**Background**

A toy maker wants a radio-controlled quadcopter with propeller guards for beginners aged 14 and over. They fly it in living rooms and calm gardens, hit walls often, and want to repair it themselves. The handset already exists and is sold with it.

**Goals**

- Hover for 0.12 hours (about 7 minutes) on one charge, without extra load.
- Lift 10 g extra, such as a toy camera under the body, with a total thrust of at least 1.4 times the laden weight.
- A push of 3 N on a guard must not bring it into the blades. If a propeller is blocked all the same, power must go off by itself within 0.5 s.
- Survive a fall of 1 m onto a hard floor.
- The flyer can tell nose from tail in dim light.
- The user changes the battery without tools, and a worn motor or propeller with a small screwdriver and no soldering.

**Constraints**

- It must fit a carton space of 360 x 360 mm, 125 mm high, fully assembled.
- Mass without extra load: 150 g at most.
- Supply: 3.7 V nominal, rechargeable, charged outside the aircraft.
- It must work with the existing 2.4 GHz handset.
- Use is in dry weather only, but in humid as well as dry rooms.
- Volume: 100,000 a year.
- This is a cheap product, and cost matters at every piece.
- The maker is a plastics moulder with hand assembly. Its shop does not trim feed marks that lie inside a piece's outline, and assemblers have only screwdrivers and small hand presses.

## Design

**Minutes in the air decide the size**

Flight time and carton pull against each other, so I begin with the rotors. Ideal hover power rises with mass to the power 1.5 and falls in proportion to propeller diameter. The cheapest layout puts four propellers of about 65 mm straight on small motors. Against 135 mm propellers that needs 2.1 times the power at equal mass. Even if it brings the aircraft down from about 134 g to 100 g, it still needs 1.3 times the power, and the flight ends at 5 to 6 minutes. At the other end, 150 mm propellers would just fit the carton. They save 10% of the power, but arms, guards and propellers grow with them by some 6 g, which takes back most of it. I choose 135 mm, with the rotors on a 160 mm square. That leaves 25 mm between neighbouring discs.

At 5,600 rpm I count on 55 g of thrust a rotor, 220 g in all, for 7 mN m of torque each. Hover is then at 5,600 x √(134/220) = 4,370 rpm and 4.3 mN m. The electrical draw is about 15.7 W, or 4.24 A at 3.7 V. A 650 mAh lithium-polymer cell, used to 80%, gives 0.65 x 0.8 / 4.24 = 0.123 hours.

**A fast motor for a slow propeller**

Cheap brushed coreless motors of 8.5 x 20 mm give their power at high speed. I limit each to 3.4 A, which is 12 mN m at the rotor after gearing, or about 2 mN m at the motor. Direct drive of this propeller is therefore out. Brushless motors would do it, but they and their controllers cost too much here.

One spur stage of 9 to 56 teeth gives 6.2 to 1. The motor turns at 27,200 rpm in hover and 34,800 at full throttle, well under its free speed of 52,000. Hover's 4.3 mN m lies inside the continuous rating of 5 at the rotor; full throttle's 7 does not, so it is for short climbs. The greatest tooth force is 12 / 9.8 = 1.2 N, small enough for moulded gears: acetal for the large one, nylon for the pinion.

The gears need a true centre distance. If the shell held the rotor shaft and the pod held the motor, that distance would run across two mouldings and their play. Instead, one nylon carrier holds the motor in a slit sleeve and the shaft in a tube with two bronze bushes. Nylon grows by about 0.7% in room air, so the centres move from 11.375 to 11.455 mm. With module 0.35 the teeth overlap by 0.665 mm, and 0.585 remains.

The rotor shaft is hardened 420 stainless steel, with a 1.96 mm journal and a 1.6 mm stem. Lift pulls a clip against a washer under the lower bush, so no press fit in the carrier carries it. A side blow of 20 N near the top of the hub gives 20 x 24.5 / 0.40 = 1,200 MPa at the foot of the stem, which is about where it bends. The shaft comes out with its gear once the clip is off.

The motors hang below the arms in slotted pods, where the rotor's wash can cool them. The pods end 45 mm above the floor.

**Guards that cost flight time**

Full rings would be the safest guards. Their outer diameter of 163 mm exceeds the rotor pitch, so the arms would have to grow. The extra rail alone is 310 mm x 11.4 mm² x 0.9 g/cm³ = 3.2 g a guard, 13 g in all. Against 129 g with outward arcs alone, hover power rises by 15% and the flight drops from 0.13 to 0.113 hours. I therefore guard only the outward 138° of each rotor, with a rail at 80 mm radius and blade height, 10.9 mm clear of the tips. A flat upright wall meets the rail before the blades. With the arcs alone a chair leg could still reach them, through the gap of about 95 mm in each side, and so could a hand. A straight side rail at blade height therefore closes each gap. It is 3.3 mm wide and 3.8 mm high, and a screw at each end holds it to a boss on the guard's corner. The four rails weigh 3.7 g, their bosses 0.6 g and their screws 1.1 g. These 5 g shorten the flight from 0.13 to 0.123 hours.

Guards, side rails, legs, pods, propellers and both shells are polypropylene, which bends and springs back in a crash. ABS is stiffer, but a sixth heavier at the same volume. The shells are 0.8 mm thick and meet at a stepped lip, and four hollow arms flow out of the body. Two loop legs stand 106 mm apart and leave 58 mm under the belly.

**Steel tools and feeds that tear off**

At 100,000 a year every plastic piece earns a steel injection mould. Outer faces get 1° of draft and ribs 0.5°. The shells' vents face up or down, so the tool halves shut on each other there. Since nobody trims a feed inside an outline, each shell fills through a pin gate that tears off. On the upper shell it sits at the summit, so that the arms fill alike, and it leaves a 1.2 mm dot. Most small pieces are fed at an edge. The spinners are ABS because they are chromed; they hide the propeller screws.

**Cell, board and wires**

The cell lies behind a belly door of ABS with a hinge at the tail and a sprung latch that a fingernail opens. Hard stops stand 44 mm apart for a 42 mm cell, and foam takes up the rest. The cell's lead plugs in outside the bay and is tucked in over it.

The 36 x 48 mm board carries controller, inertial sensor, radio and four motor transistors, each with a shunt. At full throttle a turning motor takes 2 A and has dropped from its free 52,000 rpm to 34,800. Blocked, it would take 2 / (1 - 34,800/52,000) = 6 A there, and less in proportion at lower throttle, so below about 57% a fixed trip at the 3.4 A limit would never act. The trip is therefore 3.4 A times the throttle: if a motor stays at or above that for 0.3 s, all four are cut. Four limited motors draw 13.6 A; the cell gives 25 x 0.65 = 16 A, and its connector takes 15 A for a short time.

Motor and lamp leads run inside the arms through notches in the ribs. All are plugged. The switch has a three-pole plug with its wires on the outer poles, and the lamps have two-pole ones. The larger plug doesn't fit a lamp's socket, and a lamp's plug can't bridge the switch's wires. Green lamps shine under the front arms and red ones under the rear.

**Building it and opening it again**

Everything goes into the lower shell from above: nose insert, lenses, lamps, door, pods, switch, the four finished drives, cell, board mount and board. The drives can be run before the upper shell closes. Seventeen screws from below hold the shells; legs, guards, side rails, propellers and spinners follow.

A propeller needs one screw. A motor needs all four propellers and both legs off, since the legs cross under four of the seventeen shell screws; then the shell opens and the motor's plug is pulled. That is slow, but it needs only a screwdriver, since spare motors are supplied with plug and pinion fitted.

**Against the brief**

- Carton: met. It measures 323 x 323 mm over the guards and 112 mm to the spinner tips, against 360 x 360 and 125.
- Mass: met by the sum of the groups. Shells, door and mount are 34 g, drives 34, propellers and spinners 8, guards and side rails 20, legs 8, board and lamps 6, cell 17 and screws 7, together 134 g against 150. The wires still have to be added. My own aim of 112 g is missed.
- Hover time: 0.123 hours worked out against 0.12; to be tested. It holds up to 136 g. I estimate the wires at 3 g, so at least 1 g must be saved elsewhere. With 10 g extra it would fall to 0.11.
- Thrust with 10 g: 220 / 144 = 1.53 against 1.4; to be tested. There is no mount for a camera, which has to be taped to the battery door, under the centre.
- Guard push of 3 N: not met from below. I estimate that a spoke reaches the blades at 3.3 N from the side, so there is little in hand, but at little more than 1 N from below. The spokes must be about 5 mm deep instead of 3.4, and deeper at the root in proportion. That adds some 3 g, which must be saved elsewhere too. Both pushes are then to be tested.
- Blocked propeller: set to 0.3 s, with a trip current that falls with the throttle, but to be tested, above all at low throttle. The trip's values are worked out so far; before release they have to be measured on turning and on blocked motors.
- Fall of 1 m: to be tested. Upside down it lands on the spinners, 6 mm above the rails, with 0.134 x 9.81 x 1 = 1.3 J. The side load on a shaft, which bends at about 20 N, needs a sum first, and the 1.6 mm stem must be thicker if it is higher.
- Nose from tail: the lamps differ in colour, but they shine downward. Whether they show from the side and from above is to be tested. If they don't from the side, the lenses must stand out further; if they don't from above, the upper shell needs lamps of its own.
- Battery without tools: met. Repairs without soldering: met for propellers, and for motors, whose spares come with plug and pinion fitted.
- 3.7 V supply charged outside: met by the 3.7 V cell, which unplugs and comes out.
- 2.4 GHz handset: the radio is on the board; pairing is to be tested.
- Dry weather: accepted, since the shell is openly vented.
- Humid rooms: to be tested. With the carrier damp and warm, I estimate a tooth contact ratio barely above 1. Its rocking frequency then falls to about 6,700 rpm, against 5,600 at full throttle. If it fails, the carrier needs a plastic that swells less.
- Dry rooms: not shown. The centres stay near 11.375 mm with 0.06 mm of backlash, and moulding tolerances have to be set against that.
- Volume: not shown. Cavities and cycle times, for 400,000 guards a year among others, and the minutes for 45 screws an aircraft have to be worked out.
- Shop limits: planned for by the gates above, which aren't in the model yet. Rotor shafts, boards, soldered leads and chroming have to be ordered outside.
- Cost: not costed. Pieces, tools and assembly must be priced before release.

design.py (build123d, millimetres) builds the pieces and their assembly, and ends with product, the parts list, where each made piece names the folder of its shop programs. Its other words: bodies: what moves as one, the first standing still; joins: how the copies of a body hold; joints: a tree, each at 0 in the pose drawn; after: joints that move first; holds_by: the pair that keeps a setting, or hand, or load; couples: gears, screws, belts and cables; cables: drawn only; order: each copy with the way it comes from, and how far; show: about six seconds of the product at work; limbs: a latch, tab or flap that bends as part of its piece; yearly: how many are made in a year; spec: the ratings, loads, sizes and flows of such a product; turn: leaves its place by turning; drives: what moves each axis; tools: tool points with their payload; balances: it walks, flies, swims or balances. Part 1 of 2:

FILE: design.py
"""Toy quadcopter with propeller guards. The nose points to -y. On an arm, x runs outward from the rotor's axis."""

import cmath
import math
from bisect import bisect
from functools import cache

from build123d import *


# Layout
ROTOR_PITCH = 160
REACH = ROTOR_PITCH / math.sqrt(2)  # from the centre to a rotor
ARM_ANGLES = {"front left": 315, "front right": 225, "rear right": 135, "rear left": 45}
BLADE_ANGLES = {"front left": 42.5, "front right": 133.5, "rear right": 46.5, "rear left": 138}
SEAM = 75  # where the shells meet, above the floor
SHELL_WALL, WALL = 0.8, 0.9  # the skin of both shells; ribs, bosses and door
DRAFT = 1
# Stepped lip all round the seam: the lower shell's tongue stands in a rebate of the upper one
LIP_H, LIP_STEP, LIP_PLAY, LIP_LEAD = 1, SHELL_WALL / 2, 0.03, 0.08

# Skin. The rim's rows are (distance along the arm, half width), the others (distance from the centre, value)
HEAD_R, HEAD_RISE, HEAD_DROP = 15, 6, 8
NOSE, FLANK = 35.5, 27
TAIL = 37
ARM_RIM = [(60, 12.6), (78, 10), (92, 9), (99, 10), (103, 11.6), (107, 13.7), (REACH, HEAD_R), (119, 13.7)]
ROOT_RIMS = {"nose": (NOSE, (30.5, 19.3), (41, 15.5)), "tail": (TAIL, (42, 15.8)), "flank": (FLANK, (32, 16.6))}
CROWN = [(0, 22), (25, 19.4), (50, 14.1), (70, 10), (90, 7), (102, HEAD_RISE), (130, HEAD_RISE)]
KEEL = [(0, 17), (25, 17), (50, 13.7), (70, 10.7), (90, 8.6), (102, HEAD_DROP), (130, HEAD_DROP)]
TOP_FULLNESS = [(45, 2.2), (85, 2.3), (103, 3.2), (130, 3.2)]  # 2 is an ellipse, more is squarer
SIDE_FULLNESS = [(0, 2.2), (85, 2.2), (103, 3.2), (130, 3.2)]
WAIST_FULLNESS, TAIL_FULLNESS = 1.3, 1.6
LUG_X, LUG_R, LUG_LOW, LUG_HIGH = 16.7, 2.7, 73.4, 79.6  # the screw lug at the tip of each head
RAKE = 0.005  # the crown rises toward the tail by this share a millimetre
STATIONS = [*range(0, 85, 6), 89, 93, 96, 99, 102, 105, 108, 110.5, REACH]

# Vents: (x, y) of the inner and the outer end of each slot
VENT_W = 1.5
ARM_VENTS = [((-31.4 - 3.7 * k, 5.6 + 0.2 * k), (-30.8 - 3.5 * k, 7.9 + 0.5 * k)) for k in range(6)]
BELLY_VENTS = [((-31.4 - 3.7 * k, 6.0 + 0.15 * k), (-31.0 - 3.6 * k, 7.9 + 0.45 * k)) for k in range(6)]
HEAD_VENT_W = 1.8
HEAD_VENTS = [((-15, 5.2), (-15, 8.5)), ((-10.4, 6.4), (-10.4, 10.2)), ((-5.8, 8), (-5.8, 12.3))]
MOTOR_VENT = ((-13, -2.4), (-13, 2.4))

# Thread-forming screws 1.7 and their bosses
SCREW_D, SCREW_HEAD_D, SCREW_HEAD_H = 1.7, 3.2, 1.4
SHORT_SCREW, LONG_SCREW = 5, 7
PILOT_R, CLEAR_R, BOSS_R = 0.675, 0.95, 1.8
WELL_R, WELL_WALL = 1.8, 0.7
WELL_BOSS_R = WELL_R + WELL_WALL
NECK_X, ROOT_X = -23.5, -57  # the two other shell screws of an arm
TAIL_SCREW_Y = 33.5
BODY_SCREWS = [(10.5, -27), (-10.5, -27), (27, 9.5), (-27, 9.5), (0, TAIL_SCREW_Y)]  # at nose, flanks and tail
SEAM_SEAT = SEAM - 1.2  # under the heads of the root and body screws

# Gear stage
MODULE, PINION_TEETH, GEAR_TEETH = 0.35, 9, 56
SHIFT, BACKLASH = 0.25, 0.06
RATIO = GEAR_TEETH / PINION_TEETH
MOTOR_X = -MODULE * (PINION_TEETH + GEAR_TEETH) / 2  # nothing is added for backlash: the nylon carrier grows by 0.7% in room air
MOTOR_D, MOTOR_L, MOTOR_SHAFT_D, MOTOR_SHAFT_OUT = 8.5, 20, 1, 5
PINION_L = 4
GEAR_FACE, GEAR_RIM_Z, GEAR_WEB, GEAR_RIM_R = 1.8, 0.8, 0.8, 8.4
GEAR_HUB_R, GEAR_HUB_L = 1.9, 7
GEAR_HOLES, GEAR_HOLE_R, GEAR_HOLE_CIRCLE = 5, 2.3, 5.2
PRESS, MOTOR_PRESS, PINION_PRESS = 0.05, 0.2, 0.015  # on the diameter: bushes, the slit motor sleeve (damp and the motor's heat take half), and between the teeth of the motor's knurl
KNURL_PRESS, KNURL_RISE = 0.05, 0.15  # on the diameter: gear and sleeve on the plain shaft, and what its knurls' crests add to that
PLAY = 0.1  # a side, between mouldings

# Rotor shaft and carrier
POD_SEAT = 69.3
CARRIER_Z, CARRIER_T, CARRIER_RIB = POD_SEAT + WALL, 0.8, 1.9
BUSH_BORE, BUSH_D, BUSH_L, BUSH_SPAN = 2, 4, 2, 10
WASHER_D, WASHER_BORE, WASHER_T = 3.6, 2.1, 0.2
CLIP_D, CLIP_T, CLIP_MOUTH, GROOVE_D, GROOVE_W = 4, 0.4, 1.28, 1.5, 0.5  # DIN 6799 1.5
END_FLOAT = 0.3  # between the shaft's collar and its clip; no press fit changes it
LOWER_BUSH_Z = CARRIER_Z + CARRIER_T - BUSH_SPAN
SHAFT_Z = CARRIER_Z + CARRIER_T + END_FLOAT / 2  # the underside of its collar
WASHER_Z = LOWER_BUSH_Z - END_FLOAT / 2 - WASHER_T
CLIP_Z = WASHER_Z - CLIP_T
SHAFT_L, JOURNAL_D, GEAR_SEAT_D, STEM_D, SHAFT_COLLAR_D, SHAFT_COLLAR_H = 21.5, 1.96, 2, 1.6, 3.2, 0.7
JOURNAL_L = SHAFT_Z - CLIP_Z + 0.7
GEAR_Z = SHAFT_Z + SHAFT_COLLAR_H
MOTOR_SLEEVE_R, MOTOR_SLEEVE_L, MOTOR_RELIEF, MOTOR_GRIP, MOTOR_SLIT, SLIT_ANGLE = 4.85, 10.5, 1.5, 4.4, 2.2, 145  # it takes half the can of an 8520 motor
MOTOR_FINGER_L, MOTOR_FINGER_GAP, CARRIER_WEB_H, CARRIER_VENT_R = 4, 4, 6, 2.3
TUBE_R, TAIL_EYE_H, POST_X, POST_R = 2.8, 2.3, 11.5, 0.9
SIDE_POSTS = [(0, POST_X), (0, -POST_X)]  # pressed into sockets of the upper shell
POST_DEPTH, POST_PRESS, EAR_W = 2.5, 0.08, 2.2
SLEEVE_Z, SLEEVE_L, SLEEVE_D, SLEEVE_FLAT = 86, 18.3, 3.5, 0.3

# Motor pod: rows (height, radius round the motor, x and radius of the outer end)
POD_X, POD_BOTTOM, POD_FOOT_R = -11.7, 45, 5.3
POD_ROWS = [(47.3, 5.7, -10.8, 5.55), (52, 5.9, -5.4, 5.8), (58, 6.1, -1.2, 6.2), (64, 6.3, 1.0, 6.9), (POD_SEAT, 6.5, 1.8, 7.4)]
POD_WALL, POD_FLANGE = 0.75, 0.9
POD_LEANS = (0.05, 0.42, 0.2, 0.1, 0)  # how much thicker the sloping end is, measured level
POD_SLOT_W, POD_SLOT_TOP = 1.9, 66.3
POD_SLOTS = [(-14.2, 50.8), (-9.2, 56), (-4.2, 61)]  # x and lower end

# Propeller, from the top of its hub: rows (radius, trailing edge's y, its drop, thickness)
PROP_Z, PROP_R = 105.3, 67.5
HUB_R, HUB_L, HUB_WEB = 3.3, 23.3, 1
LEADING_EDGE = 2.6
BLADE_ROWS = [(0.5, -15.6, 9.6, 1.1), (15, -14.8, 8.8, 0.95), (32, -12.9, 6.9, 0.89), (50, -10.9, 4.9, 0.87), (69, -8.8, 2.9, 0.86)]
BLADE_CAMBER, BLADE_CORNER_X, TIP_R = 0.05, 15, 2.5
SPIGOT_R, SPIGOT_H, SPIGOT_CRUSH = 2, 2.2, 0.1  # an octagon whose corners the spinner crushes
SPINNER_R, SPINNER_H = 3.4, 6.8

# Guard: rows (radius, height of its middle)
GUARD_R, GUARD_SPAN, GUARD_CORNER = 80, 69, 4.5
GUARD_RISE = [(0, 83.4), (11, 83.4), (17, 83.9), (57, 88.3), (62, 89.5), (67, 92.8), (GUARD_R, 103.2), (95, 115.2)]
RAIL_W, RAIL_H, SPOKE_W, SPOKE_H, SPOKE_ROOT_H = 3.3, 4.4, 3, 3.4, 4.4
GUARD_Z, GUARD_TOP, COLLAR_IN, COLLAR_OUT = SEAM + HEAD_RISE + 0.1, 86.2, 6, 9
GUARD_BOSS_CIRCLE, GUARD_BOSS_ANGLE = 7.6, 72
GUARD_BOSSES = [(GUARD_BOSS_CIRCLE * math.cos(math.radians(GUARD_BOSS_ANGLE)), s * GUARD_BOSS_CIRCLE * math.sin(math.radians(GUARD_BOSS_ANGLE))) for s in (1, -1)]
GUARD_BOSS_R = 2.7
GUARD_PEG_R, GUARD_PEG_Z, GUARD_SCREW_Z = 2, 79.6, 83.2

# Side rail, across the gap between two guards: the place of its screws, its seat, its height, and its thickness under the screws
SIDE_RAIL_X, SIDE_RAIL_Y, SIDE_RAIL_Z, SIDE_RAIL_H, SIDE_RAIL_T = 151.2, 43.8, 101.8, 3.8, 1.6

# Leg: half of its centre line as (y, z), and rows (z, x) for its splay
LEG_D, LEG_T, LEG_X, LEG_Y, LEG_SEAT = 5, 4.4, 26.5, 36, 61
LEG_LINE = [(LEG_Y, LEG_SEAT - 1), (36.8, 51.4), (39.7, 42.2), (45.2, 33), (52.2, 20.3), (53.5, 11.35), (48.6, 4.35), (35, 3), (17, 5.45), (0, 7.65)]
LEG_SPLAY = [(-12, 53), (0, 53), (11, 52.6), (20, 51), (33, 45.4), (42, 37.3), (51, 29.6), (58, LEG_X), (80, LEG_X)]
LEG_SCREW_Y, LEG_PAD_W, LEG_PAD_T, LEG_PEG_D, LEG_PEG_L = 30, 5.2, 1.6, 4, 4.5

# Nose insert
EYE_Z, EYE_D = 68.4, 6.6
EYE_BACK, EYE_L, EYE_FLANGE_R, EYE_FLANGE_T = -27.4, 5, 3.9, 1

# Battery bay, door and latch
CELL_L, CELL_W, CELL_T, CELL_BOARD_L = 42, 25, 8, 4  # 802540, with its protection board
CELL_Y, CELL_Z, CELL_ROOM = -18.5, 62.8, 44  # its front end, against the bay's wall; its underside; the length between the hard stops
BAY_X, BAY_REAR, BAY_FLOOR, BAY_TOP, BAY_WALL, BAY_LEAD = 13, 30.45, 57, 65.5, 0.8, 0.8
BAY_FRONT_TOP, BAY_MOUTH, STOP_FOOT, STOP_IN = 70, 60.6, 65.5, 3  # the front wall's top and the end of its lead-in; the rear stops' lower and inner edges
DOOR_GAP, DOOR_SWING = 0.25, 90
HINGE_Y, HINGE_Z, HINGE_R, HINGE_X = 27.4, 62.9, 1.4, 15.2
BED_X, BED_T = 10.4, 0.9  # the ribs that the cell lies on
LEDGE_Y, LATCH_BACK = -24, CELL_Y - 0.4  # the latch stands in a notch of the bay's front wall
LATCH_W, LATCH_T, LATCH_LEDGE, LATCH_CATCH, LATCH_ROOT, LATCH_TIP, LATCH_LIP = 10, 1.4, 63.3, 0.9, 60.8, 59, 1
LATCH_SWING, OVERTRAVEL, SCOOP_L = 8.5, 0.4, 4.5  # the scoop in the belly gives a fingertip room over the latch's lip
PAD_W, PAD_L, PAD_T, PAD_Y = 12, 8, 4, 1  # foam over the cell, which squeezes it by a third
END_PAD_W, END_PAD_H, END_PAD_T = 8, 4.5, 3  # foam behind it, likewise

# Board, its mount and its plugs
MOUNT_Z, STANDOFF = 73.5, 1.8
BOARD_Z, BOARD_T = MOUNT_Z + WALL + STANDOFF, 0.8
BOARD_X, BOARD_FRONT, BOARD_REAR, BOARD_CORNER = 18, -17.5, 30.5, 2.5
BOARD_TOP = BOARD_Z + BOARD_T
BOARD_SCREW_X, BOARD_SCREW_YS = 15.5, (-2, 14)
BOARD_SCREWS = [(s * BOARD_SCREW_X, y) for y in BOARD_SCREW_YS for s in (1, -1)]
MOTOR_SOCKETS = {"front left": (13, -13.4), "front right": (-13, -13.4), "rear right": (-13, 26), "rear left": (13, 26)}
LAMP_SOCKETS = {name: (math.copysign(6.6, x), y) for name, (x, y) in MOTOR_SOCKETS.items()}
SWITCH_SOCKET, AERIAL_AT = (-14, 6), (15.8, 6)
# Plugs: pitch, pin hole, width, the body's reach before and behind its pins, height, mated height
PICO = (1.25, 0.5, 4.25, 1.15, 2.05, 4.2, 5.7)  # Molex PicoBlade
# The switch's PicoBlade has one pole more than the lamps', so that their leads can't be swapped. Its outer poles are wired: a lamp's plug can't bridge them
PICO3, SWITCH_SPAN = (*PICO[:2], PICO[2] + PICO[0], *PICO[3:]), 2 * PICO[0]
BT2 = (2, 1.1, 6.2, 1.7, 1.7, 5.5, 8.2)  # BT2.0, upright on the board
PLUS, MINUS = -1, 1  # every socket has its key toward the tail, and these poles along x
# The flying lead is soldered to the board and looped through two plain holes, which take its pull
LEAD_D, LEAD_BEND, LEAD_PITCH, LEAD_PAD_Y, LEAD_PAD_HOLE = 1.2, 3.7, 2.6, 28, 1
LEAD_HOLE_Y, LEAD_HOLE = LEAD_PAD_Y - 2 * LEAD_BEND, 1.3
CELL_SOCKET_L, CELL_GRIP_L, CELL_PLUG_Y = 8, 5.5, -13  # the BT2.0 pair on the leads, and where it is stowed
AERIAL_D, AERIAL_HOLE, AERIAL_RISE, AERIAL_L = 0.6, 0.8, 6, 30

# Switch and lamps
SWITCH_X, SWITCH_Z = -22.1, 74.1  # its back, and its middle
SWITCH_L, SWITCH_W, SWITCH_H, SWITCH_TRAVEL, SWITCH_PITCH = 8.5, 3.7, 3.5, 2, 2.5
LEVER_L, LEVER_W, LEVER_T = 4, 2, 1.5
LENS_X, LENS_L, LENS_W, LENS_WALL = -40, 10, 6, 1
LENS_SEAT, LENS_BOTTOM, LENS_TILT, LAMP_SEAT = 67.5, 64.3, 6.5, 70.2
LAMP_D, LAMP_FLANGE, LAMP_LEAD, LAMP_PITCH, LAMP_PLAY = 3, 1, 4, 2.54, 0.1
RIB_X, RIB_T, WIRE_Z, MOTOR_WIRE_D = -28.3, 0.7, 73.5, 0.8


UP = (Align.CENTER, Align.CENTER, Align.MIN)
DOWN = (Align.CENTER, Align.CENTER, Align.MAX)
ARMS = {name: Rot(0, 0, angle) * Pos(REACH, 0, 0) for name, angle in ARM_ANGLES.items()}


def slope(degrees):
    return math.tan(math.radians(degrees))


def smooth(rows, x, level=False):
    """The value at x on a curve through rows (x, value) that never overshoots them."""
    x = min(max(x, rows[0][0]), rows[-1][0])
    rates = [(b[1] - a[1]) / (b[0] - a[0]) for a, b in zip(rows, rows[1:])]
    slopes = [0 if level else rates[0], *(2 * p * q / (p + q) if p * q > 0 else 0 for p, q in zip(rates, rates[1:])), rates[-1]]
    k = min(bisect([row[0] for row in rows], x), len(rows) - 1) - 1
    (x0, a), (x1, b) = rows[k], rows[k + 1]
    t = (x - x0) / (x1 - x0)
    return a + (b - a) * t * t * (3 - 2 * t) + (x1 - x0) * t * (1 - t) * ((1 - t) * slopes[k] - t * slopes[k + 1])


def on_arms(*spots, z=0):
    """The places of spots (x, y) on all four arms."""
    return [arm * Pos(x, y, z) for arm in ARMS.values() for x, y in spots]


def pin(radius, start, end, draft=0.5):
    """A round pin along z that has its radius at its end, and widens toward its start."""
    root = radius + abs(end - start) * slope(draft)
    plane = Plane((0, 0, start), z_dir=(0, 0, end - start))
    return Solid.make_cone(root, radius, abs(end - start), plane) if draft else Solid.make_cylinder(radius, abs(end - start), plane)


def pilot(mouth, end):
    """The tapered hole for a thread-forming screw."""
    return pin(PILOT_R - abs(end - mouth) * slope(0.5), mouth, end)


def block(xs, ys, start, end, draft=0.5):
    """A rib or block along z that spans xs and ys at its end, and widens toward its start."""
    grow = abs(end - start) * slope(draft)
    (x0, x1), (y0, y1) = sorted(xs), sorted(ys)
    return Solid.make_loft([Wire.make_polygon([(x0 - g, y0 - g, z), (x1 + g, y0 - g, z), (x1 + g, y1 + g, z), (x0 - g, y1 + g, z)]) for z, g in ((start, grow), (end, 0))], ruled=True)


def teardrop(z, x0, r0, x1, r1):
    """The outline round two circles on the x axis, at height z."""
    sin = (r0 - r1) / (x1 - x0)
    cos = math.sqrt(1 - sin * sin)
    a, b = [[Vector(x + r * sin, side * r * cos, z) for side in (1, -1)] for x, r in ((x0, r0), (x1, r1))]
    return Wire([Edge.make_three_point_arc(a[0], (x0 - r0, 0, z), a[1]), Edge.make_line(a[1], b[1]), Edge.make_three_point_arc(b[1], (x1 + r1, 0, z), b[0]), Edge.make_line(b[0], a[0])])


def oval(point, count=8):
    """A closed smooth section through point(cos, sin) all round, beginning at its top."""
    turns = [math.tau * k / count for k in range(count)]
    return Wire([Edge.make_spline([point(math.sin(t), math.cos(t)) for t in turns], periodic=True, parameters=list(range(count + 1)))])


def skin_section(side, station, up, wall):
    """Half a section of an arm, from its spine to the seam on that side, as (along, across, height) points.
    The contours are hyperbolas about the centre, so that each arm flows into its neighbours without a crease."""
    crotch, *root = ROOT_RIMS[side]
    rim = [(crotch / math.sqrt(2),) * 2, *root, *ARM_RIM]
    spread = [(a * a - b * b, a * b) for a, b in rim]
    width = lambda p: smooth(spread, abs(p), level=True)
    p = smooth([(a, a * a - b * b) for a, b in rim], station + rim[0][0] * max(1 - station / 80, 0) ** 2)
    edge = cmath.sqrt(complex(p, 2 * width(p)))
    outward = 1j if station == REACH else (1j - (width(p + 1) - width(p - 1))) * edge.conjugate()
    span = edge - wall * outward / abs(outward) - station
    waist = TAIL_FULLNESS if side == "tail" and up > 0 else WAIST_FULLNESS
    rows = CROWN if up > 0 else KEEL

    def point(k, level=False):
        t = 1 - (1 - k) ** smooth(SIDE_FULLNESS, station)
        spot = station + (edge - station) * t
        square, far = spot * spot, abs(spot)
        along = math.sqrt(abs(square.real))
        share = 0 if level else 1 if k == 1 else min(square.imag / 2 / width(square.real), 1)
        high = smooth(rows, far, level=True)
        high -= wall * math.hypot(1, smooth(rows, far + 1, level=True) - high)
        high *= (1 - abs(share) ** smooth([(12, waist), *TOP_FULLNESS], along)) ** (1 / smooth(SIDE_FULLNESS, along))
        spot = station + span * t * (1 - slope(DRAFT) * high / abs(span))
        return spot.real, spot.imag, high

    return point


@cache
def skin(up, wall=0):
    """The solid above (up = 1) or below (-1) the seam, or what lies a wall's thickness inside it."""
    faces, steps, tiny = [], 10, 0.002
    for end, sign in (("nose", -1), ("tail", 1)):
        def placed(along, across, high):
            x, y = (along - across) / math.sqrt(2), sign * (along + across) / math.sqrt(2)
            rake = 1 + RAKE * y * max(1 - (abs(complex(x, y)) / 90) ** 2, 0) ** 2 if up > 0 else 1
            return Vector(x, y, SEAM + up * high * rake)

        sections = []
        for station in STATIONS:
            halves = []
            for side, hand in ((end, 1), ("flank", -1)):
                point = skin_section(side, station, up, wall)
                at = lambda *k: placed(*(v * s for v, s in zip(point(*k), (1, hand, 1))))
                ways = [(at(tiny, True) - at(0, True)) / (tiny * steps), (at(1) - at(1 - 10 * tiny)) / (10 * tiny * steps)]
                spots = [at(k / steps) for k in range(steps + 1)]
                if hand > 0:
                    spots, ways = spots[::-1], [-way for way in ways[::-1]]
                halves.append(Edge.make_spline(spots, ways, parameters=list(range(steps + 1)), scale=False))
            sections.append(halves)
        arm = list(Shell.make_loft([Wire(halves) for halves in sections]).faces())
        arm.append(Face.revolve(sections[-1][1], 180, Axis(placed(REACH, 0, 0), (0, 0, sign))))
        faces += [*arm, *(face.mirror(Plane.YZ) for face in arm)]
    dome = Shell(faces)
    rim = [edge for edge in dome.edges() if all(abs((edge @ t).Z - SEAM) < 1e-4 for t in (0, 0.5, 1))]
    return Solid(Shell([*dome.faces(), Face(Wire(rim))]))


def rim(inset, z):
    """The shells' outline at the seam, drawn in all round, at height z."""
    return Pos(0, 0, z - SEAM) * skin(1, inset).faces().filter_by(GeomType.PLANE)[0].outer_wire()


def within_rim(inset, z0, z1):
    return Solid.extrude(Face(rim(inset, z0)), (0, 0, z1 - z0))


def seam_screws(z=0):
    """The places of the screws whose bosses meet at the seam."""
    return [*on_arms((ROOT_X, 0), z=z), *(Pos(*at, z) for at in BODY_SCREWS)]


def slots(rows, width, z0, z1):
    """Upright slots on both sides of an arm."""
    with BuildSketch(Plane.XY.offset(z0)) as plan:
        for (x0, y0), (x1, y1) in rows:
            for side in (1, -1) if y0 > 0 else (1,):
                with Locations(((x0 + x1) / 2, side * (y0 + y1) / 2)):
                    SlotOverall(math.hypot(x1 - x0, y1 - y0) + 0.4, width, rotation=math.degrees(math.atan2(side * (y1 - y0), x1 - x0)))
    return [Solid.extrude(face, (0, 0, z1 - z0)) for face in plan.sketch.faces()]


def lug(z):
    """The screw lug at the tip of a head, from the seam to z."""
    with BuildPart() as part:
        add(pin(LUG_R - 0.1, SEAM, z, 1.5))
        fillet(part.edges().filter_by(GeomType.CIRCLE).sort_by_distance((0, 0, z))[0], 1.6 if z > SEAM else 0.7)
    return part.part


def make_upper_shell():
    top, recess_floor, rib = SEAM + 30, GUARD_PEG_Z - WALL, (-RIB_T / 2, RIB_T / 2)
    finger = lambda root: block((LENS_X - LAMP_D / 2, LENS_X + LAMP_D / 2), rib, root, LAMP_SEAT + LAMP_FLANGE + PLAY)
    with BuildPart() as inside:  # one arm's bosses, the sockets and the rib that hold its carrier, and the finger over its lamp
        add(Pos(NECK_X, 0) * pin(BOSS_R, top, SEAM))
        with Locations(*GUARD_BOSSES):
            add([pin(GUARD_PEG_R + WALL, SEAM + HEAD_RISE + 1, recess_floor), pin(BOSS_R, GUARD_PEG_Z, SEAM + 0.5)])
        add([block((POST_X - POST_R, HEAD_R), (-WALL / 2, WALL / 2), top, SEAM), finger(top)])
        for x, y in SIDE_POSTS:
            add([Pos(x, y) * pin(POST_R + WELL_WALL, SEAM + HEAD_RISE, SEAM + 0.2), block(rib, (y * 0.8, y * HEAD_R / POST_X), SEAM + HEAD_RISE, SEAM + LIP_H + 0.4)])
    with BuildPart() as seam_boss:
        add(pin(BOSS_R - 0.1, top, SEAM))
        add(pilot(SEAM, top), mode=Mode.SUBTRACT)
    with BuildPart() as room:
        add(skin(1, SHELL_WALL))
        with Locations(*ARMS.values()):
            add(inside.part, mode=Mode.SUBTRACT)
        with Locations(*seam_screws()):
            add(seam_boss.part, mode=Mode.SUBTRACT)
        add(block((-FLANK - 1, SWITCH_X - 0.6), (-WALL / 2, WALL / 2), top, SWITCH_Z + SWITCH_W / 2 + 0.15), mode=Mode.SUBTRACT)
        add(block((-0.45, 0.45), (-NOSE - 1, LEDGE_Y - 0.5), top, SEAM), mode=Mode.SUBTRACT)  # ribs that hold switch and nose insert
    rebate = within_rim(LIP_STEP, SEAM - 1, SEAM + LIP_H + 0.2) - within_rim(SHELL_WALL + LIP_STEP, SEAM - 2, top)
    neck_foot, socket_r = CARRIER_Z + TAIL_EYE_H, POST_R - POST_PRESS / 2
    with BuildPart() as holes:  # one arm's
        for x, mouth, end in ((LUG_X, SEAM, LUG_HIGH - 0.7), (NECK_X, neck_foot, SEAM + 5.9)):
            add(Pos(x, 0) * pilot(mouth, end))
        with Locations(*GUARD_BOSSES):
            add([pin(GUARD_PEG_R + PLAY, top, GUARD_PEG_Z, 0), pin(PILOT_R, top, SEAM, 0)])
        with Locations(*SIDE_POSTS):
            add([pin(socket_r, SEAM, SEAM + POST_DEPTH, 0), lead_in(socket_r, SEAM + 0.2, 1)])
        add(pin(SLEEVE_D / 2 + 0.8, top, SEAM, 0))
        add([*slots(ARM_VENTS, VENT_W, SEAM, top), *slots([*HEAD_VENTS, MOTOR_VENT], HEAD_VENT_W, SEAM, top)])
    with BuildPart() as shell:
        add(skin(1))
        with Locations(*on_arms((LUG_X, 0))):
            add(lug(LUG_HIGH))
        add(room.part, mode=Mode.SUBTRACT)
        add(rebate, mode=Mode.SUBTRACT)
        with Locations(*ARMS.values()):
            add([Pos(NECK_X, 0) * pin(BOSS_R - 0.05, SEAM + 1, neck_foot), finger(SEAM)])
            add(holes.part, mode=Mode.SUBTRACT)
        add(block((-0.4, 0.4), (EYE_BACK + EYE_FLANGE_T + 1.5 * PLAY, LEDGE_Y - 0.6), SEAM, EYE_Z + 1.5))
    return shell.part


def leg_pads(grow, z0, z1):
    """The outlines of the legs' four pads, grown all round."""
    with BuildSketch(Plane.XY.offset(z0)) as plan:
        with GridLocations(2 * LEG_X, LEG_Y + LEG_SCREW_Y, 2, 2):
            SlotCenterToCenter(LEG_Y - LEG_SCREW_Y, LEG_PAD_W + 2 * grow, rotation=90)
    return [Solid.extrude(face, (0, 0, z1 - z0)) for face in plan.sketch.faces()]


def lens_slot(grow, z0, z1):
    """The lens's outline, grown all round at its seat; it widens upward."""
    outline = lambda z, r: teardrop(z, (LENS_W - LENS_L) / 2, r, (LENS_L - LENS_W) / 2, r)
    return Solid.make_loft([outline(z, LENS_W / 2 + grow + (z - LENS_SEAT) * slope(0.6)) for z in (z0, z1)], ruled=True)


def eye_bore(length):
    return Solid.make_cylinder(EYE_D / 2, length, Plane((0, EYE_BACK + 0.2, EYE_Z), z_dir=(0, -1, 0)))


def make_lower_shell():
    low, rib, lip_top = BAY_FLOOR - 1, (-RIB_T / 2, RIB_T / 2), SEAM + LIP_H
    _, pod_r, pod_end_x, pod_end_r = POD_ROWS[-1]
    switch_side, bay, socket_r, cradle, notch = SWITCH_L / 2 + 0.1, BAY_WALL + 0.05, EYE_D / 2 + WALL, HINGE_R + 0.1, LATCH_W / 2 + 0.4
    with BuildPart() as arm_inside:  # pod seat, lens seat, the neck's screw well, and ribs notched for the wires
        extrude(Face(teardrop(low, POD_X, pod_r + 3, pod_end_x, pod_end_r + 1.2)), POD_SEAT - low, dir=(0, 0, 1))
        with BuildSketch(Plane.XY.offset(low)), Locations((LENS_X, 0)):
            SlotOverall(LENS_L + 2 * (WALL + PLAY), LENS_W + 2 * (WALL + PLAY))
        extrude(amount=LENS_SEAT - low)
        add(Pos(NECK_X, 0) * pin(WELL_R + WALL, low, CARRIER_Z))
        for x, inner, outer, floor in ((RIB_X, 0, 4.4, WIRE_Z - 4.5), (ROOT_X, WELL_BOSS_R + 0.3, 8, WIRE_Z - 6.5)):
            with Locations((x, 0)):
                add(block(rib, (-14, 14), low, SEAM - 0.2))
                add([block((-1, 1), (side * inner, side * outer), SEAM + 1, floor) for side in (1, -1)], mode=Mode.SUBTRACT)
    with BuildPart() as inside:  # leg seats, battery bay, hinge blocks, board bosses, screw wells, switch pocket and nose socket
        add(leg_pads(0.2 + WALL, low, LEG_SEAT + WALL))
        with GridLocations(2 * LEG_X, 2 * LEG_Y, 2, 2):
            add(pin(LEG_PEG_D / 2 + WALL + PLAY, low, LEG_SEAT + LEG_PEG_L + 0.2 + WALL))
        with GridLocations(2 * LEG_X, 2 * LEG_SCREW_Y, 2, 2):
            add(pin(BOSS_R, low, LEG_SEAT + LEG_PEG_L))
        add(block((-BAY_X - bay, BAY_X + bay), (CELL_Y - 0.5, BAY_REAR + bay), low, BAY_TOP))
        add(block((-BAY_X - bay - 0.1, BAY_X + bay + 0.1), (CELL_Y - 1, CELL_Y + 1.5), low, BAY_FRONT_TOP))
        add(block((-notch - bay, notch + bay), (LEDGE_Y + 2, CELL_Y), low, BAY_FRONT_TOP))
        add(block((-notch - bay - 0.1, notch + bay + 0.1), (LEDGE_Y - SCOOP_L - 0.5, CELL_Y), low, LATCH_LEDGE))
        add(block((-HINGE_X - 1.3, HINGE_X + 1.3), (HINGE_Y - cradle - 1, HINGE_Y + cradle + 1), low, BAY_TOP))
        with Locations(*BOARD_SCREWS):
            add(pin(BOSS_R, low, MOUNT_Z))
        with Locations(*seam_screws()):
            add(pin(WELL_BOSS_R, low, SEAM))
        add(block((-1.6, 1.6), (TAIL_SCREW_Y, TAIL + 1), low, SEAM - 0.2))
        add([block((-FLANK - 3, SWITCH_X + WALL), (side * (switch_side - 1.1), side * (switch_side + WALL)), low, SEAM) for side in (1, -1)])
        add(Solid.make_cylinder(socket_r, 10, Plane((0, EYE_BACK - 0.1, EYE_Z), z_dir=(0, -1, 0))))
        add(block((-socket_r - 0.05, socket_r + 0.05), (EYE_BACK - 10, EYE_BACK - 0.05), low, EYE_Z + 0.3))
    tongue_out = LIP_STEP + LIP_PLAY
    with BuildPart() as room:
        add(skin(-1, SHELL_WALL))
        with Locations(*ARMS.values()):
            add(arm_inside.part, mode=Mode.SUBTRACT)
        add(inside.part, mode=Mode.SUBTRACT)
    with BuildPart() as tongue:
        add(Solid.make_loft([rim(tongue_out, SEAM), rim(tongue_out + LIP_LEAD, lip_top)], ruled=True))
        add(within_rim(SHELL_WALL - 0.01, SEAM - 1, lip_top + 1), mode=Mode.SUBTRACT)
    with BuildPart() as arm_holes:
        extrude(Face(teardrop(low, POD_X, pod_r + PLAY, pod_end_x, pod_end_r + PLAY)), SEAM - low, dir=(0, 0, 1))
        add(Pos(LENS_X, 0) * lens_slot(PLAY, low, SEAM))
        add(Pos(NECK_X, 0) * pin(WELL_R, low, CARRIER_Z - 1))
        with Locations((LUG_X, 0), (NECK_X, 0)):
            add(pin(CLEAR_R, low, lip_top, 0))
        add(slots(BELLY_VENTS, VENT_W, low, SEAM))
    with BuildPart() as holes:
        add(leg_pads(0.2, low, LEG_SEAT))
        with GridLocations(2 * LEG_X, 2 * LEG_Y, 2, 2):
            add(pin(LEG_PEG_D / 2 + PLAY, low, LEG_SEAT + LEG_PEG_L + 0.2))
        with GridLocations(2 * LEG_X, 2 * LEG_SCREW_Y, 2, 2):
            add(pilot(LEG_SEAT, LEG_SEAT + LEG_PEG_L + 0.5))
        with Locations(*seam_screws()):
            add([pin(WELL_R, low, SEAM_SEAT), pin(CLEAR_R, low, lip_top, 0)])
        add([block((-BAY_X, BAY_X), (CELL_Y + 0.05, BAY_REAR), SEAM, BAY_FLOOR), block((-notch, notch), (LEDGE_Y, CELL_Y + 1), SEAM, BAY_FLOOR)])
        add(block((0.1 - notch, notch - 0.1), (LEDGE_Y - SCOOP_L, LEDGE_Y + 1), low, LATCH_LEDGE - WALL))
        lead = [(CELL_Y + 0.2, BAY_MOUTH + 0.3), (CELL_Y - 1.5 * BAY_LEAD, BAY_FLOOR), (CELL_Y + 0.2, BAY_FLOOR)]
        extrude(Face(Wire.make_polygon([(0.1 - BAY_X, y, z) for y, z in lead])), 2 * BAY_X - 0.2, dir=(1, 0, 0))
        add(block((-HINGE_X - 0.3, HINGE_X + 0.3), (HINGE_Y - cradle - 0.02, HINGE_Y + cradle + 0.02), SEAM, HINGE_Z))
        with Locations((0, HINGE_Y, HINGE_Z)):
            Cylinder(cradle, 2 * HINGE_X + 0.5, rotation=(0, 90, 0))
        with Locations(*BOARD_SCREWS):
            add(pilot(MOUNT_Z, MOUNT_Z - 9))
        add(block((SWITCH_X - SWITCH_H - 0.1, SWITCH_X), (-switch_side, switch_side), lip_top + 1, SWITCH_Z - SWITCH_W / 2))
        run = (LEVER_W + SWITCH_TRAVEL) / 2 + 0.5
        add(block((-FLANK - 2, SWITCH_X - 1), (-run, run), lip_top + 1, SWITCH_Z - LEVER_T / 2 - 0.4))
        add(eye_bore(10))
    with BuildPart() as shell:
        add(skin(-1))
        add([*(place * lug(LUG_LOW) for place in on_arms((LUG_X, 0))), *leg_pads(0.6, LEG_SEAT, LEG_SEAT + 5)])
        add(room.part, mode=Mode.SUBTRACT)
        add(tongue.part)
        with Locations(*ARMS.values()):
            add(arm_holes.part, mode=Mode.SUBTRACT)
        add(holes.part, mode=Mode.SUBTRACT)
    return shell.part


def latch_taper():
    """The latch's drafted sides."""
    return block((-LATCH_W / 2 + 0.15, LATCH_W / 2 - 0.15), (LEDGE_Y - 30, 0), BAY_FLOOR - 1, MOUNT_Z)


def latch_profile():
    """The door's U-shaped spring latch as (y, z) corners: up its back leg, down to the barb and the lip for a fingernail, and back inside."""
    top, face, back, t = MOUNT_Z - OVERTRAVEL, LEDGE_Y + 0.3, LATCH_BACK, LATCH_T
    barb, hook, lip = LATCH_LEDGE + 0.05, LEDGE_Y - LATCH_CATCH, LATCH_TIP + 1
    outside = [(back, LATCH_ROOT), (back - 0.12, top), (back - 2 * t - 1, top), (face, barb + 3.2), (hook, barb + 0.4), (hook, barb), (face, barb), (face, lip + 0.1), (face - LATCH_LIP, lip), (face - LATCH_LIP, LATCH_TIP)]
    return [*outside, (face + t - 0.3, LATCH_TIP), (face + t, barb + 3), (back - t - 1.15, top - t), (back - t - 0.1, top - t), (back - t, LATCH_ROOT)]


def make_battery_door():
    half, rear, knuckle, foot = BAY_X - DOOR_GAP, HINGE_Y + HINGE_R + 0.6, HINGE_Z + HINGE_R + 0.2, LATCH_W / 2 + 0.1
    with BuildPart() as room:
        add(skin(-1, WALL))
        for side in (1, -1):  # the cell's bed, which runs into the hinge's knuckles
            add(block((side * BED_X, side * (BED_X + BED_T)), (CELL_Y + 1.5, HINGE_Y), BAY_FLOOR, CELL_Z), mode=Mode.SUBTRACT)
            add(block((side * (BED_X - 0.1), side * (half + 1)), (HINGE_Y - HINGE_R - 0.6, rear + 1), BAY_FLOOR, knuckle), mode=Mode.SUBTRACT)
        add(block((-half, half), (rear - 1.2, rear + 1), BAY_FLOOR, knuckle), mode=Mode.SUBTRACT)
        add(block((-foot - 0.2, foot + 0.2), (LEDGE_Y, CELL_Y + 2), BAY_FLOOR, LATCH_ROOT + 0.4), mode=Mode.SUBTRACT)  # the latch's foot
    with BuildPart() as outline:
        add([block((0.1 - half, half - 0.1), (CELL_Y + DOOR_GAP + 0.1, rear - 0.1), HINGE_Z, HINGE_Z + way * 11) for way in (1, -1)])
        add(block((-foot, foot), (LATCH_BACK - LATCH_T + 0.05, CELL_Y + 1), BAY_FLOOR, HINGE_Z - 1, 0))
    with BuildPart() as door:
        add(skin(-1))
        add(outline.part, mode=Mode.INTERSECT)
        add(room.part, mode=Mode.SUBTRACT)
        latch = Face(Wire.make_polygon([(-LATCH_W, y, z) for y, z in latch_profile()]))
        with BuildPart():
            extrude(latch, 2 * LATCH_W, dir=(1, 0, 0))
            add(latch_taper(), mode=Mode.INTERSECT)
        for side in (1, -1):
            add(Solid.make_cylinder(HINGE_R, HINGE_X - half + 0.5, Plane((side * (half - 0.5), HINGE_Y, HINGE_Z), z_dir=(side, 0, 0))))
    return door.part


def make_board_mount():
    stop = CELL_Y + CELL_ROOM
    rail_in, rail_out, strap = HINGE_X - 2.1, HINGE_X + 0.1, 2
    straps = (LATCH_BACK - 0.8, BOARD_SCREW_YS[0], stop + strap / 2 - 0.3)  # over the door's latch, the cell's middle and its rear stops
    with BuildPart() as mount:
        with BuildSketch():
            with GridLocations(rail_in + rail_out, 0, 2, 1), Locations((0, straps[0] - strap / 2)):
                Rectangle(rail_out - rail_in, HINGE_Y + 1.6 - straps[0] + strap / 2, align=(Align.CENTER, Align.MIN))
            with Locations(*[(0, y) for y in straps]):
                Rectangle(2 * rail_out, strap)
            with Locations((0, PAD_Y)):
                Rectangle(PAD_W, PAD_L)
            with Locations(*BOARD_SCREWS):
                Circle(BOSS_R + 0.5)
        extrude(amount=WALL)
        with Locations(*BOARD_SCREWS):
            add(pin(BOSS_R + 0.1, WALL, WALL + STANDOFF))
            Hole(CLEAR_R)
        for side in (1, -1):  # stops behind the cell, fingers over the door's pegs, and a web that stiffens both
            add(block((side * STOP_IN, side * (HINGE_X - 1.2)), (stop, stop + WALL + 0.1), 0, STOP_FOOT + 0.2 - MOUNT_Z))
            add(block((side * (HINGE_X - 1.7), side * (HINGE_X - 0.1)), (HINGE_Y - 1.2, HINGE_Y + 1.2), 0, HINGE_Z + HINGE_R + 0.15 - MOUNT_Z))
            add(block((side * (HINGE_X - 1.8), side * (HINGE_X - 0.85)), (BOARD_SCREW_YS[1] + BOSS_R + 0.2, HINGE_Y), 0, -4))
    return mount.part


def pod_body(wall=0):
    """The pod's outside, or what lies a wall's thickness inside it."""
    rows = [(z + wall * (k == 0), r - wall, x - wall * lean, end - wall) for k, ((z, r, x, end), lean) in enumerate(zip(POD_ROWS, POD_LEANS))]
    with BuildPart() as body:
        add(Solid.make_loft([teardrop(z, POD_X, r, x, end) for z, r, x, end in rows]))
        with BuildPart() as foot:
            add(Pos(POD_X + 0.1, 0) * pin(POD_FOOT_R - wall, POD_ROWS[0][0] + wall + 0.2, POD_BOTTOM + wall, 2))
            fillet(foot.edges().group_by(Axis.Z)[0], 1.3 - wall)
        z, r, x, end = rows[-1]
        grow = 0 if wall else POD_FLANGE
        add(Solid.extrude(Face(teardrop(z, POD_X, r + grow, x, end + grow)), (0, 0, WALL + wall / 10)))
    return body.part


def pod_slots(y0, y1):
    with BuildSketch(Plane.XZ.offset(-y0)) as side:
        for x, low in POD_SLOTS:
            with Locations((x, (low + POD_SLOT_TOP) / 2)):
                SlotOverall(POD_SLOT_TOP - low, POD_SLOT_W, rotation=90)
    return [Solid.extrude(face, (0, y1 - y0, 0)) for face in side.sketch.faces()]


def make_motor_pod():
    with BuildPart() as room:
        add(pod_body(POD_WALL))
        for side in (1, -1):  # ledges under the motor
            add(block((MOTOR_X - WALL / 2, MOTOR_X + WALL / 2), (side * 3, side * 7), POD_BOTTOM, CARRIER_Z - MOTOR_L - 0.25), mode=Mode.SUBTRACT)
    with BuildPart() as pod:
        add(pod_body())
        add(room.part, mode=Mode.SUBTRACT)
        add(pod_slots(-10, 10), mode=Mode.SUBTRACT)
    return pod.part


def make_carrier():
    _, pod_r, pod_end_x, pod_end_r = POD_ROWS[-1]
    bottom, ear, post_top = CARRIER_T - BUSH_SPAN, POST_X + POST_R + 0.1, SEAM + POST_DEPTH - CARRIER_Z
    with BuildPart() as post:
        add(pin(POST_R, 0, post_top, 0))
        chamfer(post.edges().group_by(Axis.Z)[-1], 0.3)
    with BuildPart() as carrier:
        with BuildSketch():
            add(Face(teardrop(0, POD_X, pod_r + 0.2, pod_end_x, pod_end_r + 0.2)))
            add(Face(teardrop(0, NECK_X, BOSS_R + 0.6, POD_X, 4.5)))
            add(Face(teardrop(0, pod_end_x, 3.5, POST_X - 0.1, POST_R + 0.2)))
            with Locations((-4.7, 3.6), (-4.7, -3.6), (4.3, 3.1), (4.3, -3.1)):  # cooling air
                Circle(CARRIER_VENT_R, mode=Mode.SUBTRACT)
        extrude(amount=CARRIER_T)
        with BuildSketch():  # the beam across the arm that carries the side posts, and the rib along the tail
            SlotOverall(2 * ear, EAR_W, rotation=90)
            with Locations((NECK_X, 0)):
                Rectangle(MOTOR_X - NECK_X, WALL, align=(Align.MIN, Align.CENTER))
            Circle(TUBE_R - 0.4, mode=Mode.SUBTRACT)
        extrude(amount=CARRIER_RIB)
        add([Pos(MOTOR_X, 0) * pin(MOTOR_SLEEVE_R, 0, -MOTOR_SLEEVE_L), pin(TUBE_R, 0, bottom)])
        add(block((MOTOR_X, 0), (-0.4, 0.4), 0, -CARRIER_WEB_H))
        mouth = pod_end_r - POD_WALL - 0.25
        with BuildPart():  # gussets under the beam, which also centre it in the pod's mouth
            with BuildSketch(Plane.YZ):
                Polygon((mouth, 0), (-mouth, 0), (0.05 - mouth, -2), (1 - TUBE_R, -7), (TUBE_R - 1, -7), (mouth - 0.05, -2), align=None)
            extrude(amount=1, both=True)
            add(block((-0.38, 0.38), (-ear, ear), 0, bottom), mode=Mode.INTERSECT)
        add([Pos(NECK_X, 0) * pin(BOSS_R, 0, TAIL_EYE_H), Pos(POST_X, 0) * pin(POST_R, 0, SEAM - CARRIER_Z)])
        with Locations(*SIDE_POSTS):
            add(post.part)
        with Locations(Location((MOTOR_X, 0, 0), (0, 0, SLIT_ANGLE))):
            grip = (MOTOR_D - MOTOR_PRESS) / 2
            add([pin(grip, -MOTOR_GRIP, 0, 0), pin(grip, -MOTOR_L, -MOTOR_GRIP), pin(2.4, -1, 3, 0)], mode=Mode.SUBTRACT)
            # The bore opens to the can's size at the plate, where the sleeve can't spring
            add(Solid.make_cone(grip, MOTOR_D / 2, MOTOR_RELIEF, Plane.XY.offset(-MOTOR_RELIEF)), mode=Mode.SUBTRACT)
            add(Solid.make_cone(MOTOR_D / 2 + PLAY, grip, 0.5, Plane.XY.offset(-MOTOR_SLEEVE_L)), mode=Mode.SUBTRACT)
            # The slit runs out to the plate's edge, so that the leads are laid in with their plug on
            add(block((3.7, MOTOR_D + 2), (-MOTOR_SLIT / 2, MOTOR_SLIT / 2), -MOTOR_L, 2), mode=Mode.SUBTRACT)
            with PolarLocations(grip, 3):  # the sleeve ends in three fingers, between which air reaches the can
                add(block((-2, 2), (-MOTOR_FINGER_GAP / 2, MOTOR_FINGER_GAP / 2), -MOTOR_L, MOTOR_FINGER_L - MOTOR_SLEEVE_L), mode=Mode.SUBTRACT)
        seat = (BUSH_D - PRESS) / 2
        with BuildSketch(Plane.XZ):
            Polygon((0, CARRIER_T), (0, bottom), (seat + 0.2, bottom), (seat, bottom + 0.3), (seat, bottom + BUSH_L), (1.7, bottom + BUSH_L), (1.6, CARRIER_T - BUSH_L), (seat, CARRIER_T - BUSH_L), (seat, CARRIER_T - 0.3), (seat + 0.2, CARRIER_T), align=None)
        revolve(axis=Axis.Z, mode=Mode.SUBTRACT)
        with Locations((NECK_X, 0)):
            Hole(CLEAR_R)
    return carrier.part


def gear_face(teeth, shift):
    """An involute spur gear of 20 degrees, with a tooth on -x."""
    pressure = math.radians(20)
    pitch = MODULE * teeth / 2
    base, tip, root = pitch * math.cos(pressure), pitch + MODULE * (0.95 + shift), pitch - MODULE * (1.25 - shift)
    involute = lambda a: math.tan(a) - a
    half = (MODULE * (math.pi / 2 + 2 * shift * math.tan(pressure)) - BACKLASH / 2) / (2 * pitch) + involute(pressure)
    flank = [(r, half - involute(math.acos(min(base / r, 1)))) for r in (root, (root + tip) / 2, tip)]
    edges = []
    for k in range(teeth):
        at = lambda r, a, n=k: (r * math.cos(math.pi + math.tau * n / teeth + a), r * math.sin(math.pi + math.tau * n / teeth + a))
        rise, fall = [at(r, -a) for r, a in flank], [at(r, a) for r, a in flank[::-1]]
        edges += [Edge.make_three_point_arc(*rise), Edge.make_line(rise[-1], fall[0]), Edge.make_three_point_arc(*fall), Edge.make_line(fall[-1], at(root, -flank[0][1], k + 1))]
    return Face(Wire(edges))


def lead_in(radius, z, way):
    """The chamfer at a bore's mouth at z; way is the direction into the bore."""
    return Solid.make_cone(radius + 0.2, radius - 0.02, 0.33, Plane((0, 0, z), z_dir=(0, 0, way)))

def make_main_gear():
    rim_top, web = GEAR_RIM_Z + GEAR_FACE, (GEAR_FACE - GEAR_WEB) / 2
    bore = (GEAR_SEAT_D - KNURL_PRESS) / 2  # it passes freely over the sleeve's knurl, and stops on the shaft's collar
    with BuildPart() as gear:
        extrude(Pos(0, 0, GEAR_RIM_Z) * gear_face(GEAR_TEETH, -SHIFT), GEAR_FACE, dir=(0, 0, 1))
        add([pin(GEAR_RIM_R, 0, GEAR_RIM_Z + web, 2), pin(GEAR_RIM_R, GEAR_HUB_L, rim_top - web, 2)], mode=Mode.SUBTRACT)
        add([pin(GEAR_HUB_R, rim_top - web, GEAR_HUB_L), pin(GEAR_HUB_R, GEAR_RIM_Z + web, 0)])
        with PolarLocations(GEAR_HOLE_CIRCLE, GEAR_HOLES):
            Hole(GEAR_HOLE_R)
        Hole(bore)
        add(lead_in(bore, 0, 1), mode=Mode.SUBTRACT)
    return gear.part


def make_pinion():
    bore = (MOTOR_SHAFT_D - PINION_PRESS) / 2
    with BuildPart() as pinion:
        extrude(gear_face(PINION_TEETH, SHIFT), PINION_L, dir=(0, 0, 1))
        Hole(bore)
        add(lead_in(bore, 0, 1), mode=Mode.SUBTRACT)
    return pinion.part


def shaft_profile(journal=JOURNAL_D):
    """(radius, z) from the journal's end over collar and gear seat to the tip."""
    collar, seat, stem, seat_end = SHAFT_COLLAR_D / 2, GEAR_SEAT_D / 2, STEM_D / 2, SHAFT_COLLAR_H + GEAR_HUB_L
    lower = [(0, -JOURNAL_L), (journal / 2 - 0.2, -JOURNAL_L), (journal / 2, 0.3 - JOURNAL_L), (journal / 2, 0), (collar, 0), (collar, SHAFT_COLLAR_H)]
    return [*lower, (seat, SHAFT_COLLAR_H), (seat, seat_end), (stem, seat_end + 0.7), (stem, SHAFT_L - 0.4), (stem - 0.2, SHAFT_L), (0, SHAFT_L)]


def make_rotor_shaft():  # a straight knurl under the gear and a crossed one under the sleeve
    with BuildPart() as shaft:
        with BuildSketch(Plane.XZ):
            Polygon(*shaft_profile(), align=None)
            with Locations((GROOVE_D / 2, CLIP_Z - SHAFT_Z)):
                Rectangle(JOURNAL_D, GROOVE_W, align=(Align.MIN, Align.MIN), mode=Mode.SUBTRACT)
        revolve(axis=Axis.Z)
    return shaft.part


def keyed_seat(top, length, play=0):
    """The tapered propeller seat with its flat, from top downward."""
    sections = []
    for z in (top, top - length):
        r = SLEEVE_D / 2 + play + (top - z) * slope(0.5)
        y = r - SLEEVE_FLAT
        x = math.sqrt(r * r - y * y)
        sections.append(Wire([Edge.make_three_point_arc((-x, y, z), (0, -r, z), (x, y, z)), Edge.make_line((x, y, z), (-x, y, z))]))
    return Solid.make_loft(sections, ruled=True)


def make_drive_sleeve():
    bore = (STEM_D - KNURL_PRESS) / 2
    with BuildPart() as sleeve:
        add(keyed_seat(SLEEVE_L, SLEEVE_L))
        with Locations((0, 0, SLEEVE_L - 0.4)):
            add(Solid.make_cylinder(SLEEVE_D, 0.4) - Solid.make_cone(SLEEVE_D / 2 + 0.03, SLEEVE_D / 2 - 0.2, 0.4), mode=Mode.SUBTRACT)
        add([pin(bore, 0, SHAFT_Z + SHAFT_L - SLEEVE_Z, 0), lead_in(bore, 0, 1), pilot(SLEEVE_L, SLEEVE_L - 7)], mode=Mode.SUBTRACT)
    return sleeve.part


def blade_middle(row, y):
    """The height of a blade's cambered middle at y."""
    _, trailing, drop, _ = row
    chord = LEADING_EDGE - trailing
    s = (LEADING_EDGE - y) / chord
    return -0.65 - drop * s + 4 * BLADE_CAMBER * chord * s * (1 - s)


def propeller(hand):
    """hand: 1 turns anticlockwise seen from above, -1 clockwise."""
    sections = []
    for row in BLADE_ROWS:
        def point(c, s):
            y = (LEADING_EDGE + row[1]) / 2 + c * (LEADING_EDGE - row[1]) / 2
            return row[0], hand * y, blade_middle(row, y) + row[3] / 2 * math.copysign(abs(round(s, 6)) ** 0.45, s)
        sections.append(oval(point, 20))
    root_y = BLADE_ROWS[1][1]
    tip_y = smooth([row[:2] for row in BLADE_ROWS], PROP_R)
    with BuildPart() as blade:
        add(Solid.make_loft(sections))
        with BuildSketch() as plan:
            corners = [(0, -1.8), (BLADE_CORNER_X + 1.2, root_y - 1), (PROP_R - 0.6, tip_y - 0.3), (PROP_R, LEADING_EDGE + 0.2), (0, LEADING_EDGE + 0.2)]
            Polygon(*[(x, hand * y) for x, y in corners][::hand], align=None)
            fillet(plan.vertices().sort_by(Axis.X)[-2:], TIP_R)
        extrude(amount=HUB_L, both=True, mode=Mode.INTERSECT)
    with BuildPart() as prop:
        with BuildSketch(Plane.XZ):
            foot = HUB_R - (HUB_L - 3) * slope(0.5)
            Polygon((CLEAR_R, 0), (CLEAR_R, -HUB_L), (foot, -HUB_L), (HUB_R, -3), (HUB_R, 0), align=None)
        revolve(axis=Axis.Z)
        with BuildSketch():
            RegularPolygon(SPIGOT_R, 8)
        extrude(amount=SPIGOT_H)
        chamfer(prop.faces().sort_by(Axis.Z)[-1].edges(), 0.2)
        with PolarLocations(0, 2):
            add(blade.part)
        add([keyed_seat(-HUB_WEB, HUB_L, 0.03), pin(CLEAR_R, -2, SPIGOT_H, 0)], mode=Mode.SUBTRACT)
    return prop.part


def make_propeller_a():
    return propeller(-1)


def make_propeller_b():
    return propeller(1)


def make_spinner():
    bore = SPIGOT_R - SPIGOT_CRUSH / 2
    with BuildPart() as spinner:
        with BuildSketch(Plane.XZ):
            with BuildLine():
                Spline((SPINNER_R, 0), (2.55, 3.6), (0.8, SPINNER_H - 0.4), tangents=((-0.03, 1), (-0.66, 0.75)))
                TangentArc((0, SPINNER_H), (0.8, SPINNER_H - 0.4), tangent=(1, 0))
                Polyline((0, SPINNER_H), (0, SPINNER_H - 1.2), (0.6, SPINNER_H - 1.6), (1.45, 3.7), (1.78, 3), (bore, SPIGOT_H), (bore, 0.2), (bore + 0.2, 0), (SPINNER_R, 0))
            make_face()
        revolve(axis=Axis.Z)
    return spinner.part


def guard_bar(stations):
    """A bar through (plan point, plan direction, width, height) that follows the guard's rise."""
    sections = []
    for at, way, width, height in stations:
        def point(c, s):
            spot = at + way * 1j * c * width / 2
            return spot.real, spot.imag, smooth(GUARD_RISE, abs(spot)) + s * height / 2
        sections.append(oval(point))
    return Solid.make_loft(sections)


def make_guard():
    way = cmath.rect(1, math.radians(GUARD_SPAN))
    turn = math.asin(GUARD_CORNER / (GUARD_R - GUARD_CORNER))
    corner = cmath.rect(GUARD_R - GUARD_CORNER, math.radians(GUARD_SPAN) - turn)
    straight = (GUARD_R - GUARD_CORNER) * math.cos(turn)
    spoke_radii = [GUARD_BOSS_CIRCLE + 0.5, 12, 17, 24, 32, 40, 48, 54, 58, 61, 64, 67, 70]
    size = lambda r: (smooth([(62, SPOKE_W), (straight, RAIL_W)], r), smooth([(GUARD_BOSS_CIRCLE, SPOKE_ROOT_H), (58, SPOKE_H), (straight, RAIL_H)], r))
    half = [(way * r, way, *size(r)) for r in (*spoke_radii, 72.5)]
    for k in range(6):
        heading = way * cmath.rect(1, -(math.pi / 2 + turn) * k / 5)
        half.append((corner + heading * 1j * GUARD_CORNER, heading, RAIL_W, RAIL_H))
    for share in (0.97, 0.93, 0.87, 0.79, 0.69, 0.58, 0.46, 0.33, 0.2, 0.07):
        outward = cmath.rect(1, cmath.phase(corner) * share)
        half.append((outward * GUARD_R, outward * -1j, RAIL_W, RAIL_H))
    loop = [*half, *((at.conjugate(), -heading.conjugate(), w, h) for at, heading, w, h in half[::-1])]
    flare = [(72.5, 3.5), (74.5, 4.7), (76.2, 6.6), (77.6, 9), (GUARD_R - 0.6, 12.5)]
    middle = [(r, 1, SPOKE_W, size(min(r, 64))[1]) for r in spoke_radii] + [(r, 1, w, SPOKE_H + 0.3) for r, w in flare]
    parting = GUARD_RISE[0][1]
    with BuildPart() as guard:
        with BuildSketch(Plane.XZ.rotated((0, 0, -GUARD_BOSS_ANGLE))) as section:
            top = GUARD_TOP - 0.3
            Polygon((COLLAR_IN + 0.05, GUARD_Z), (COLLAR_OUT - 0.05, GUARD_Z), (COLLAR_OUT, parting), (COLLAR_OUT - 0.05, top), (COLLAR_IN + 0.05, top), (COLLAR_IN, parting), align=None)
            fillet(section.vertices().group_by(Axis.Y)[-1], 0.8)
        revolve(axis=Axis.Z, revolution_arc=2 * GUARD_BOSS_ANGLE)
        with BuildPart(mode=Mode.PRIVATE) as boss:
            add([pin(GUARD_BOSS_R, parting, GUARD_TOP, DRAFT), pin(GUARD_BOSS_R, parting, parting - (GUARD_TOP - parting), DRAFT)])
            split(bisect_by=Plane.XY.offset(GUARD_Z - 0.05))
            fillet(boss.edges().group_by(Axis.Z)[-1], 0.4)
            add(pin(GUARD_PEG_R, GUARD_Z, GUARD_PEG_Z, 0))
        with Locations(*GUARD_BOSSES):
            add(boss.part)
        add(guard_bar(loop))
        add(guard_bar(middle))
        foot = SIDE_RAIL_Z - 4.4
        for side in (1, -1):  # bosses for the side rails, each on a neck from the guard's corner
            place = Rot(0, 0, side * 45) * Pos(SIDE_RAIL_X - ROTOR_PITCH / 2, side * (ROTOR_PITCH / 2 - SIDE_RAIL_Y))
            add([place * pin(BOSS_R, SIDE_RAIL_Z, foot, DRAFT), place * block((-1.6, 1.6), (0, -side * 5.5), SIDE_RAIL_Z, foot, DRAFT)])
            add(place * pilot(SIDE_RAIL_Z, foot - 1), mode=Mode.SUBTRACT)
        with Locations(*GUARD_BOSSES):
            add([pin(WELL_R, GUARD_TOP + 1, GUARD_SCREW_Z), pin(CLEAR_R, GUARD_TOP, SEAM, 0)], mode=Mode.SUBTRACT)
    return guard.part


def make_side_rail():
    half, end = RAIL_W / 2, SIDE_RAIL_Y - 3
    with BuildPart() as rail:
        with BuildSketch(Plane.XZ) as section:
            Polygon((0.5 - half, 0), (half - 0.5, 0), (half, 0.5), (half - 0.05, SIDE_RAIL_H), (0.05 - half, SIDE_RAIL_H), (-half, 0.5), align=None)
            fillet(section.vertices().group_by(Axis.Y)[-1], 1.2)
        extrude(amount=SIDE_RAIL_Y, both=True)
        add(block((-RAIL_W, RAIL_W), (-end, end), -1, SIDE_RAIL_H + 1, DRAFT), mode=Mode.INTERSECT)
        for side in (1, -1):  # flat ends for the screws
            add([Pos(0, side * SIDE_RAIL_Y) * pin(2.6, 0, SIDE_RAIL_T, DRAFT), block((-2.4, 2.4), (side * (end - 1.6), side * SIDE_RAIL_Y), 0, SIDE_RAIL_T, DRAFT)])
            add(Pos(0, side * SIDE_RAIL_Y) * pin(CLEAR_R, 0, SIDE_RAIL_T, 0), mode=Mode.SUBTRACT)
    return rail.part


def make_leg():
    half = [(0, y, z) for y, z in LEG_LINE]
    line = Edge.make_spline([*half, *((0, -y, z) for _, y, z in half[-2::-1])], [(0, 0, -1), (0, 0, 1)])
    splay = lambda z: smooth(LEG_SPLAY, z)
    sections, count = [], 48
    for k in range(count + 1):
        at, way = line @ (k / count), line % (k / count)
        depth = math.hypot(1, splay(at.Z + 0.5) - splay(at.Z - 0.5))

        def point(c, s):
            y, z = at.Y - way.Z * c * LEG_D / 2, at.Z + way.Y * c * LEG_D / 2
            return splay(z) + s * depth * LEG_T / 2, y, z
        sections.append(oval(point))
    with BuildPart() as leg:
        add(Solid.make_loft(sections[:-8]))
        split(bisect_by=Plane.XZ, keep=Keep.BOTTOM)
        mirror(about=Plane.XZ)
        add([pad for pad in leg_pads(0, LEG_SEAT - LEG_PAD_T, LEG_SEAT) if pad.center().X > 0])
        with Locations((LEG_X, LEG_Y), (LEG_X, -LEG_Y)):
            add(pin(LEG_PEG_D / 2, LEG_SEAT, LEG_SEAT + LEG_PEG_L))
        chamfer(leg.edges().group_by(Axis.Z)[-1], 0.3)
        with Locations((LEG_X, LEG_SCREW_Y), (LEG_X, -LEG_SCREW_Y)):
            add(pin(CLEAR_R, LEG_SEAT - LEG_PAD_T, LEG_SEAT, 0), mode=Mode.SUBTRACT)
    return leg.part
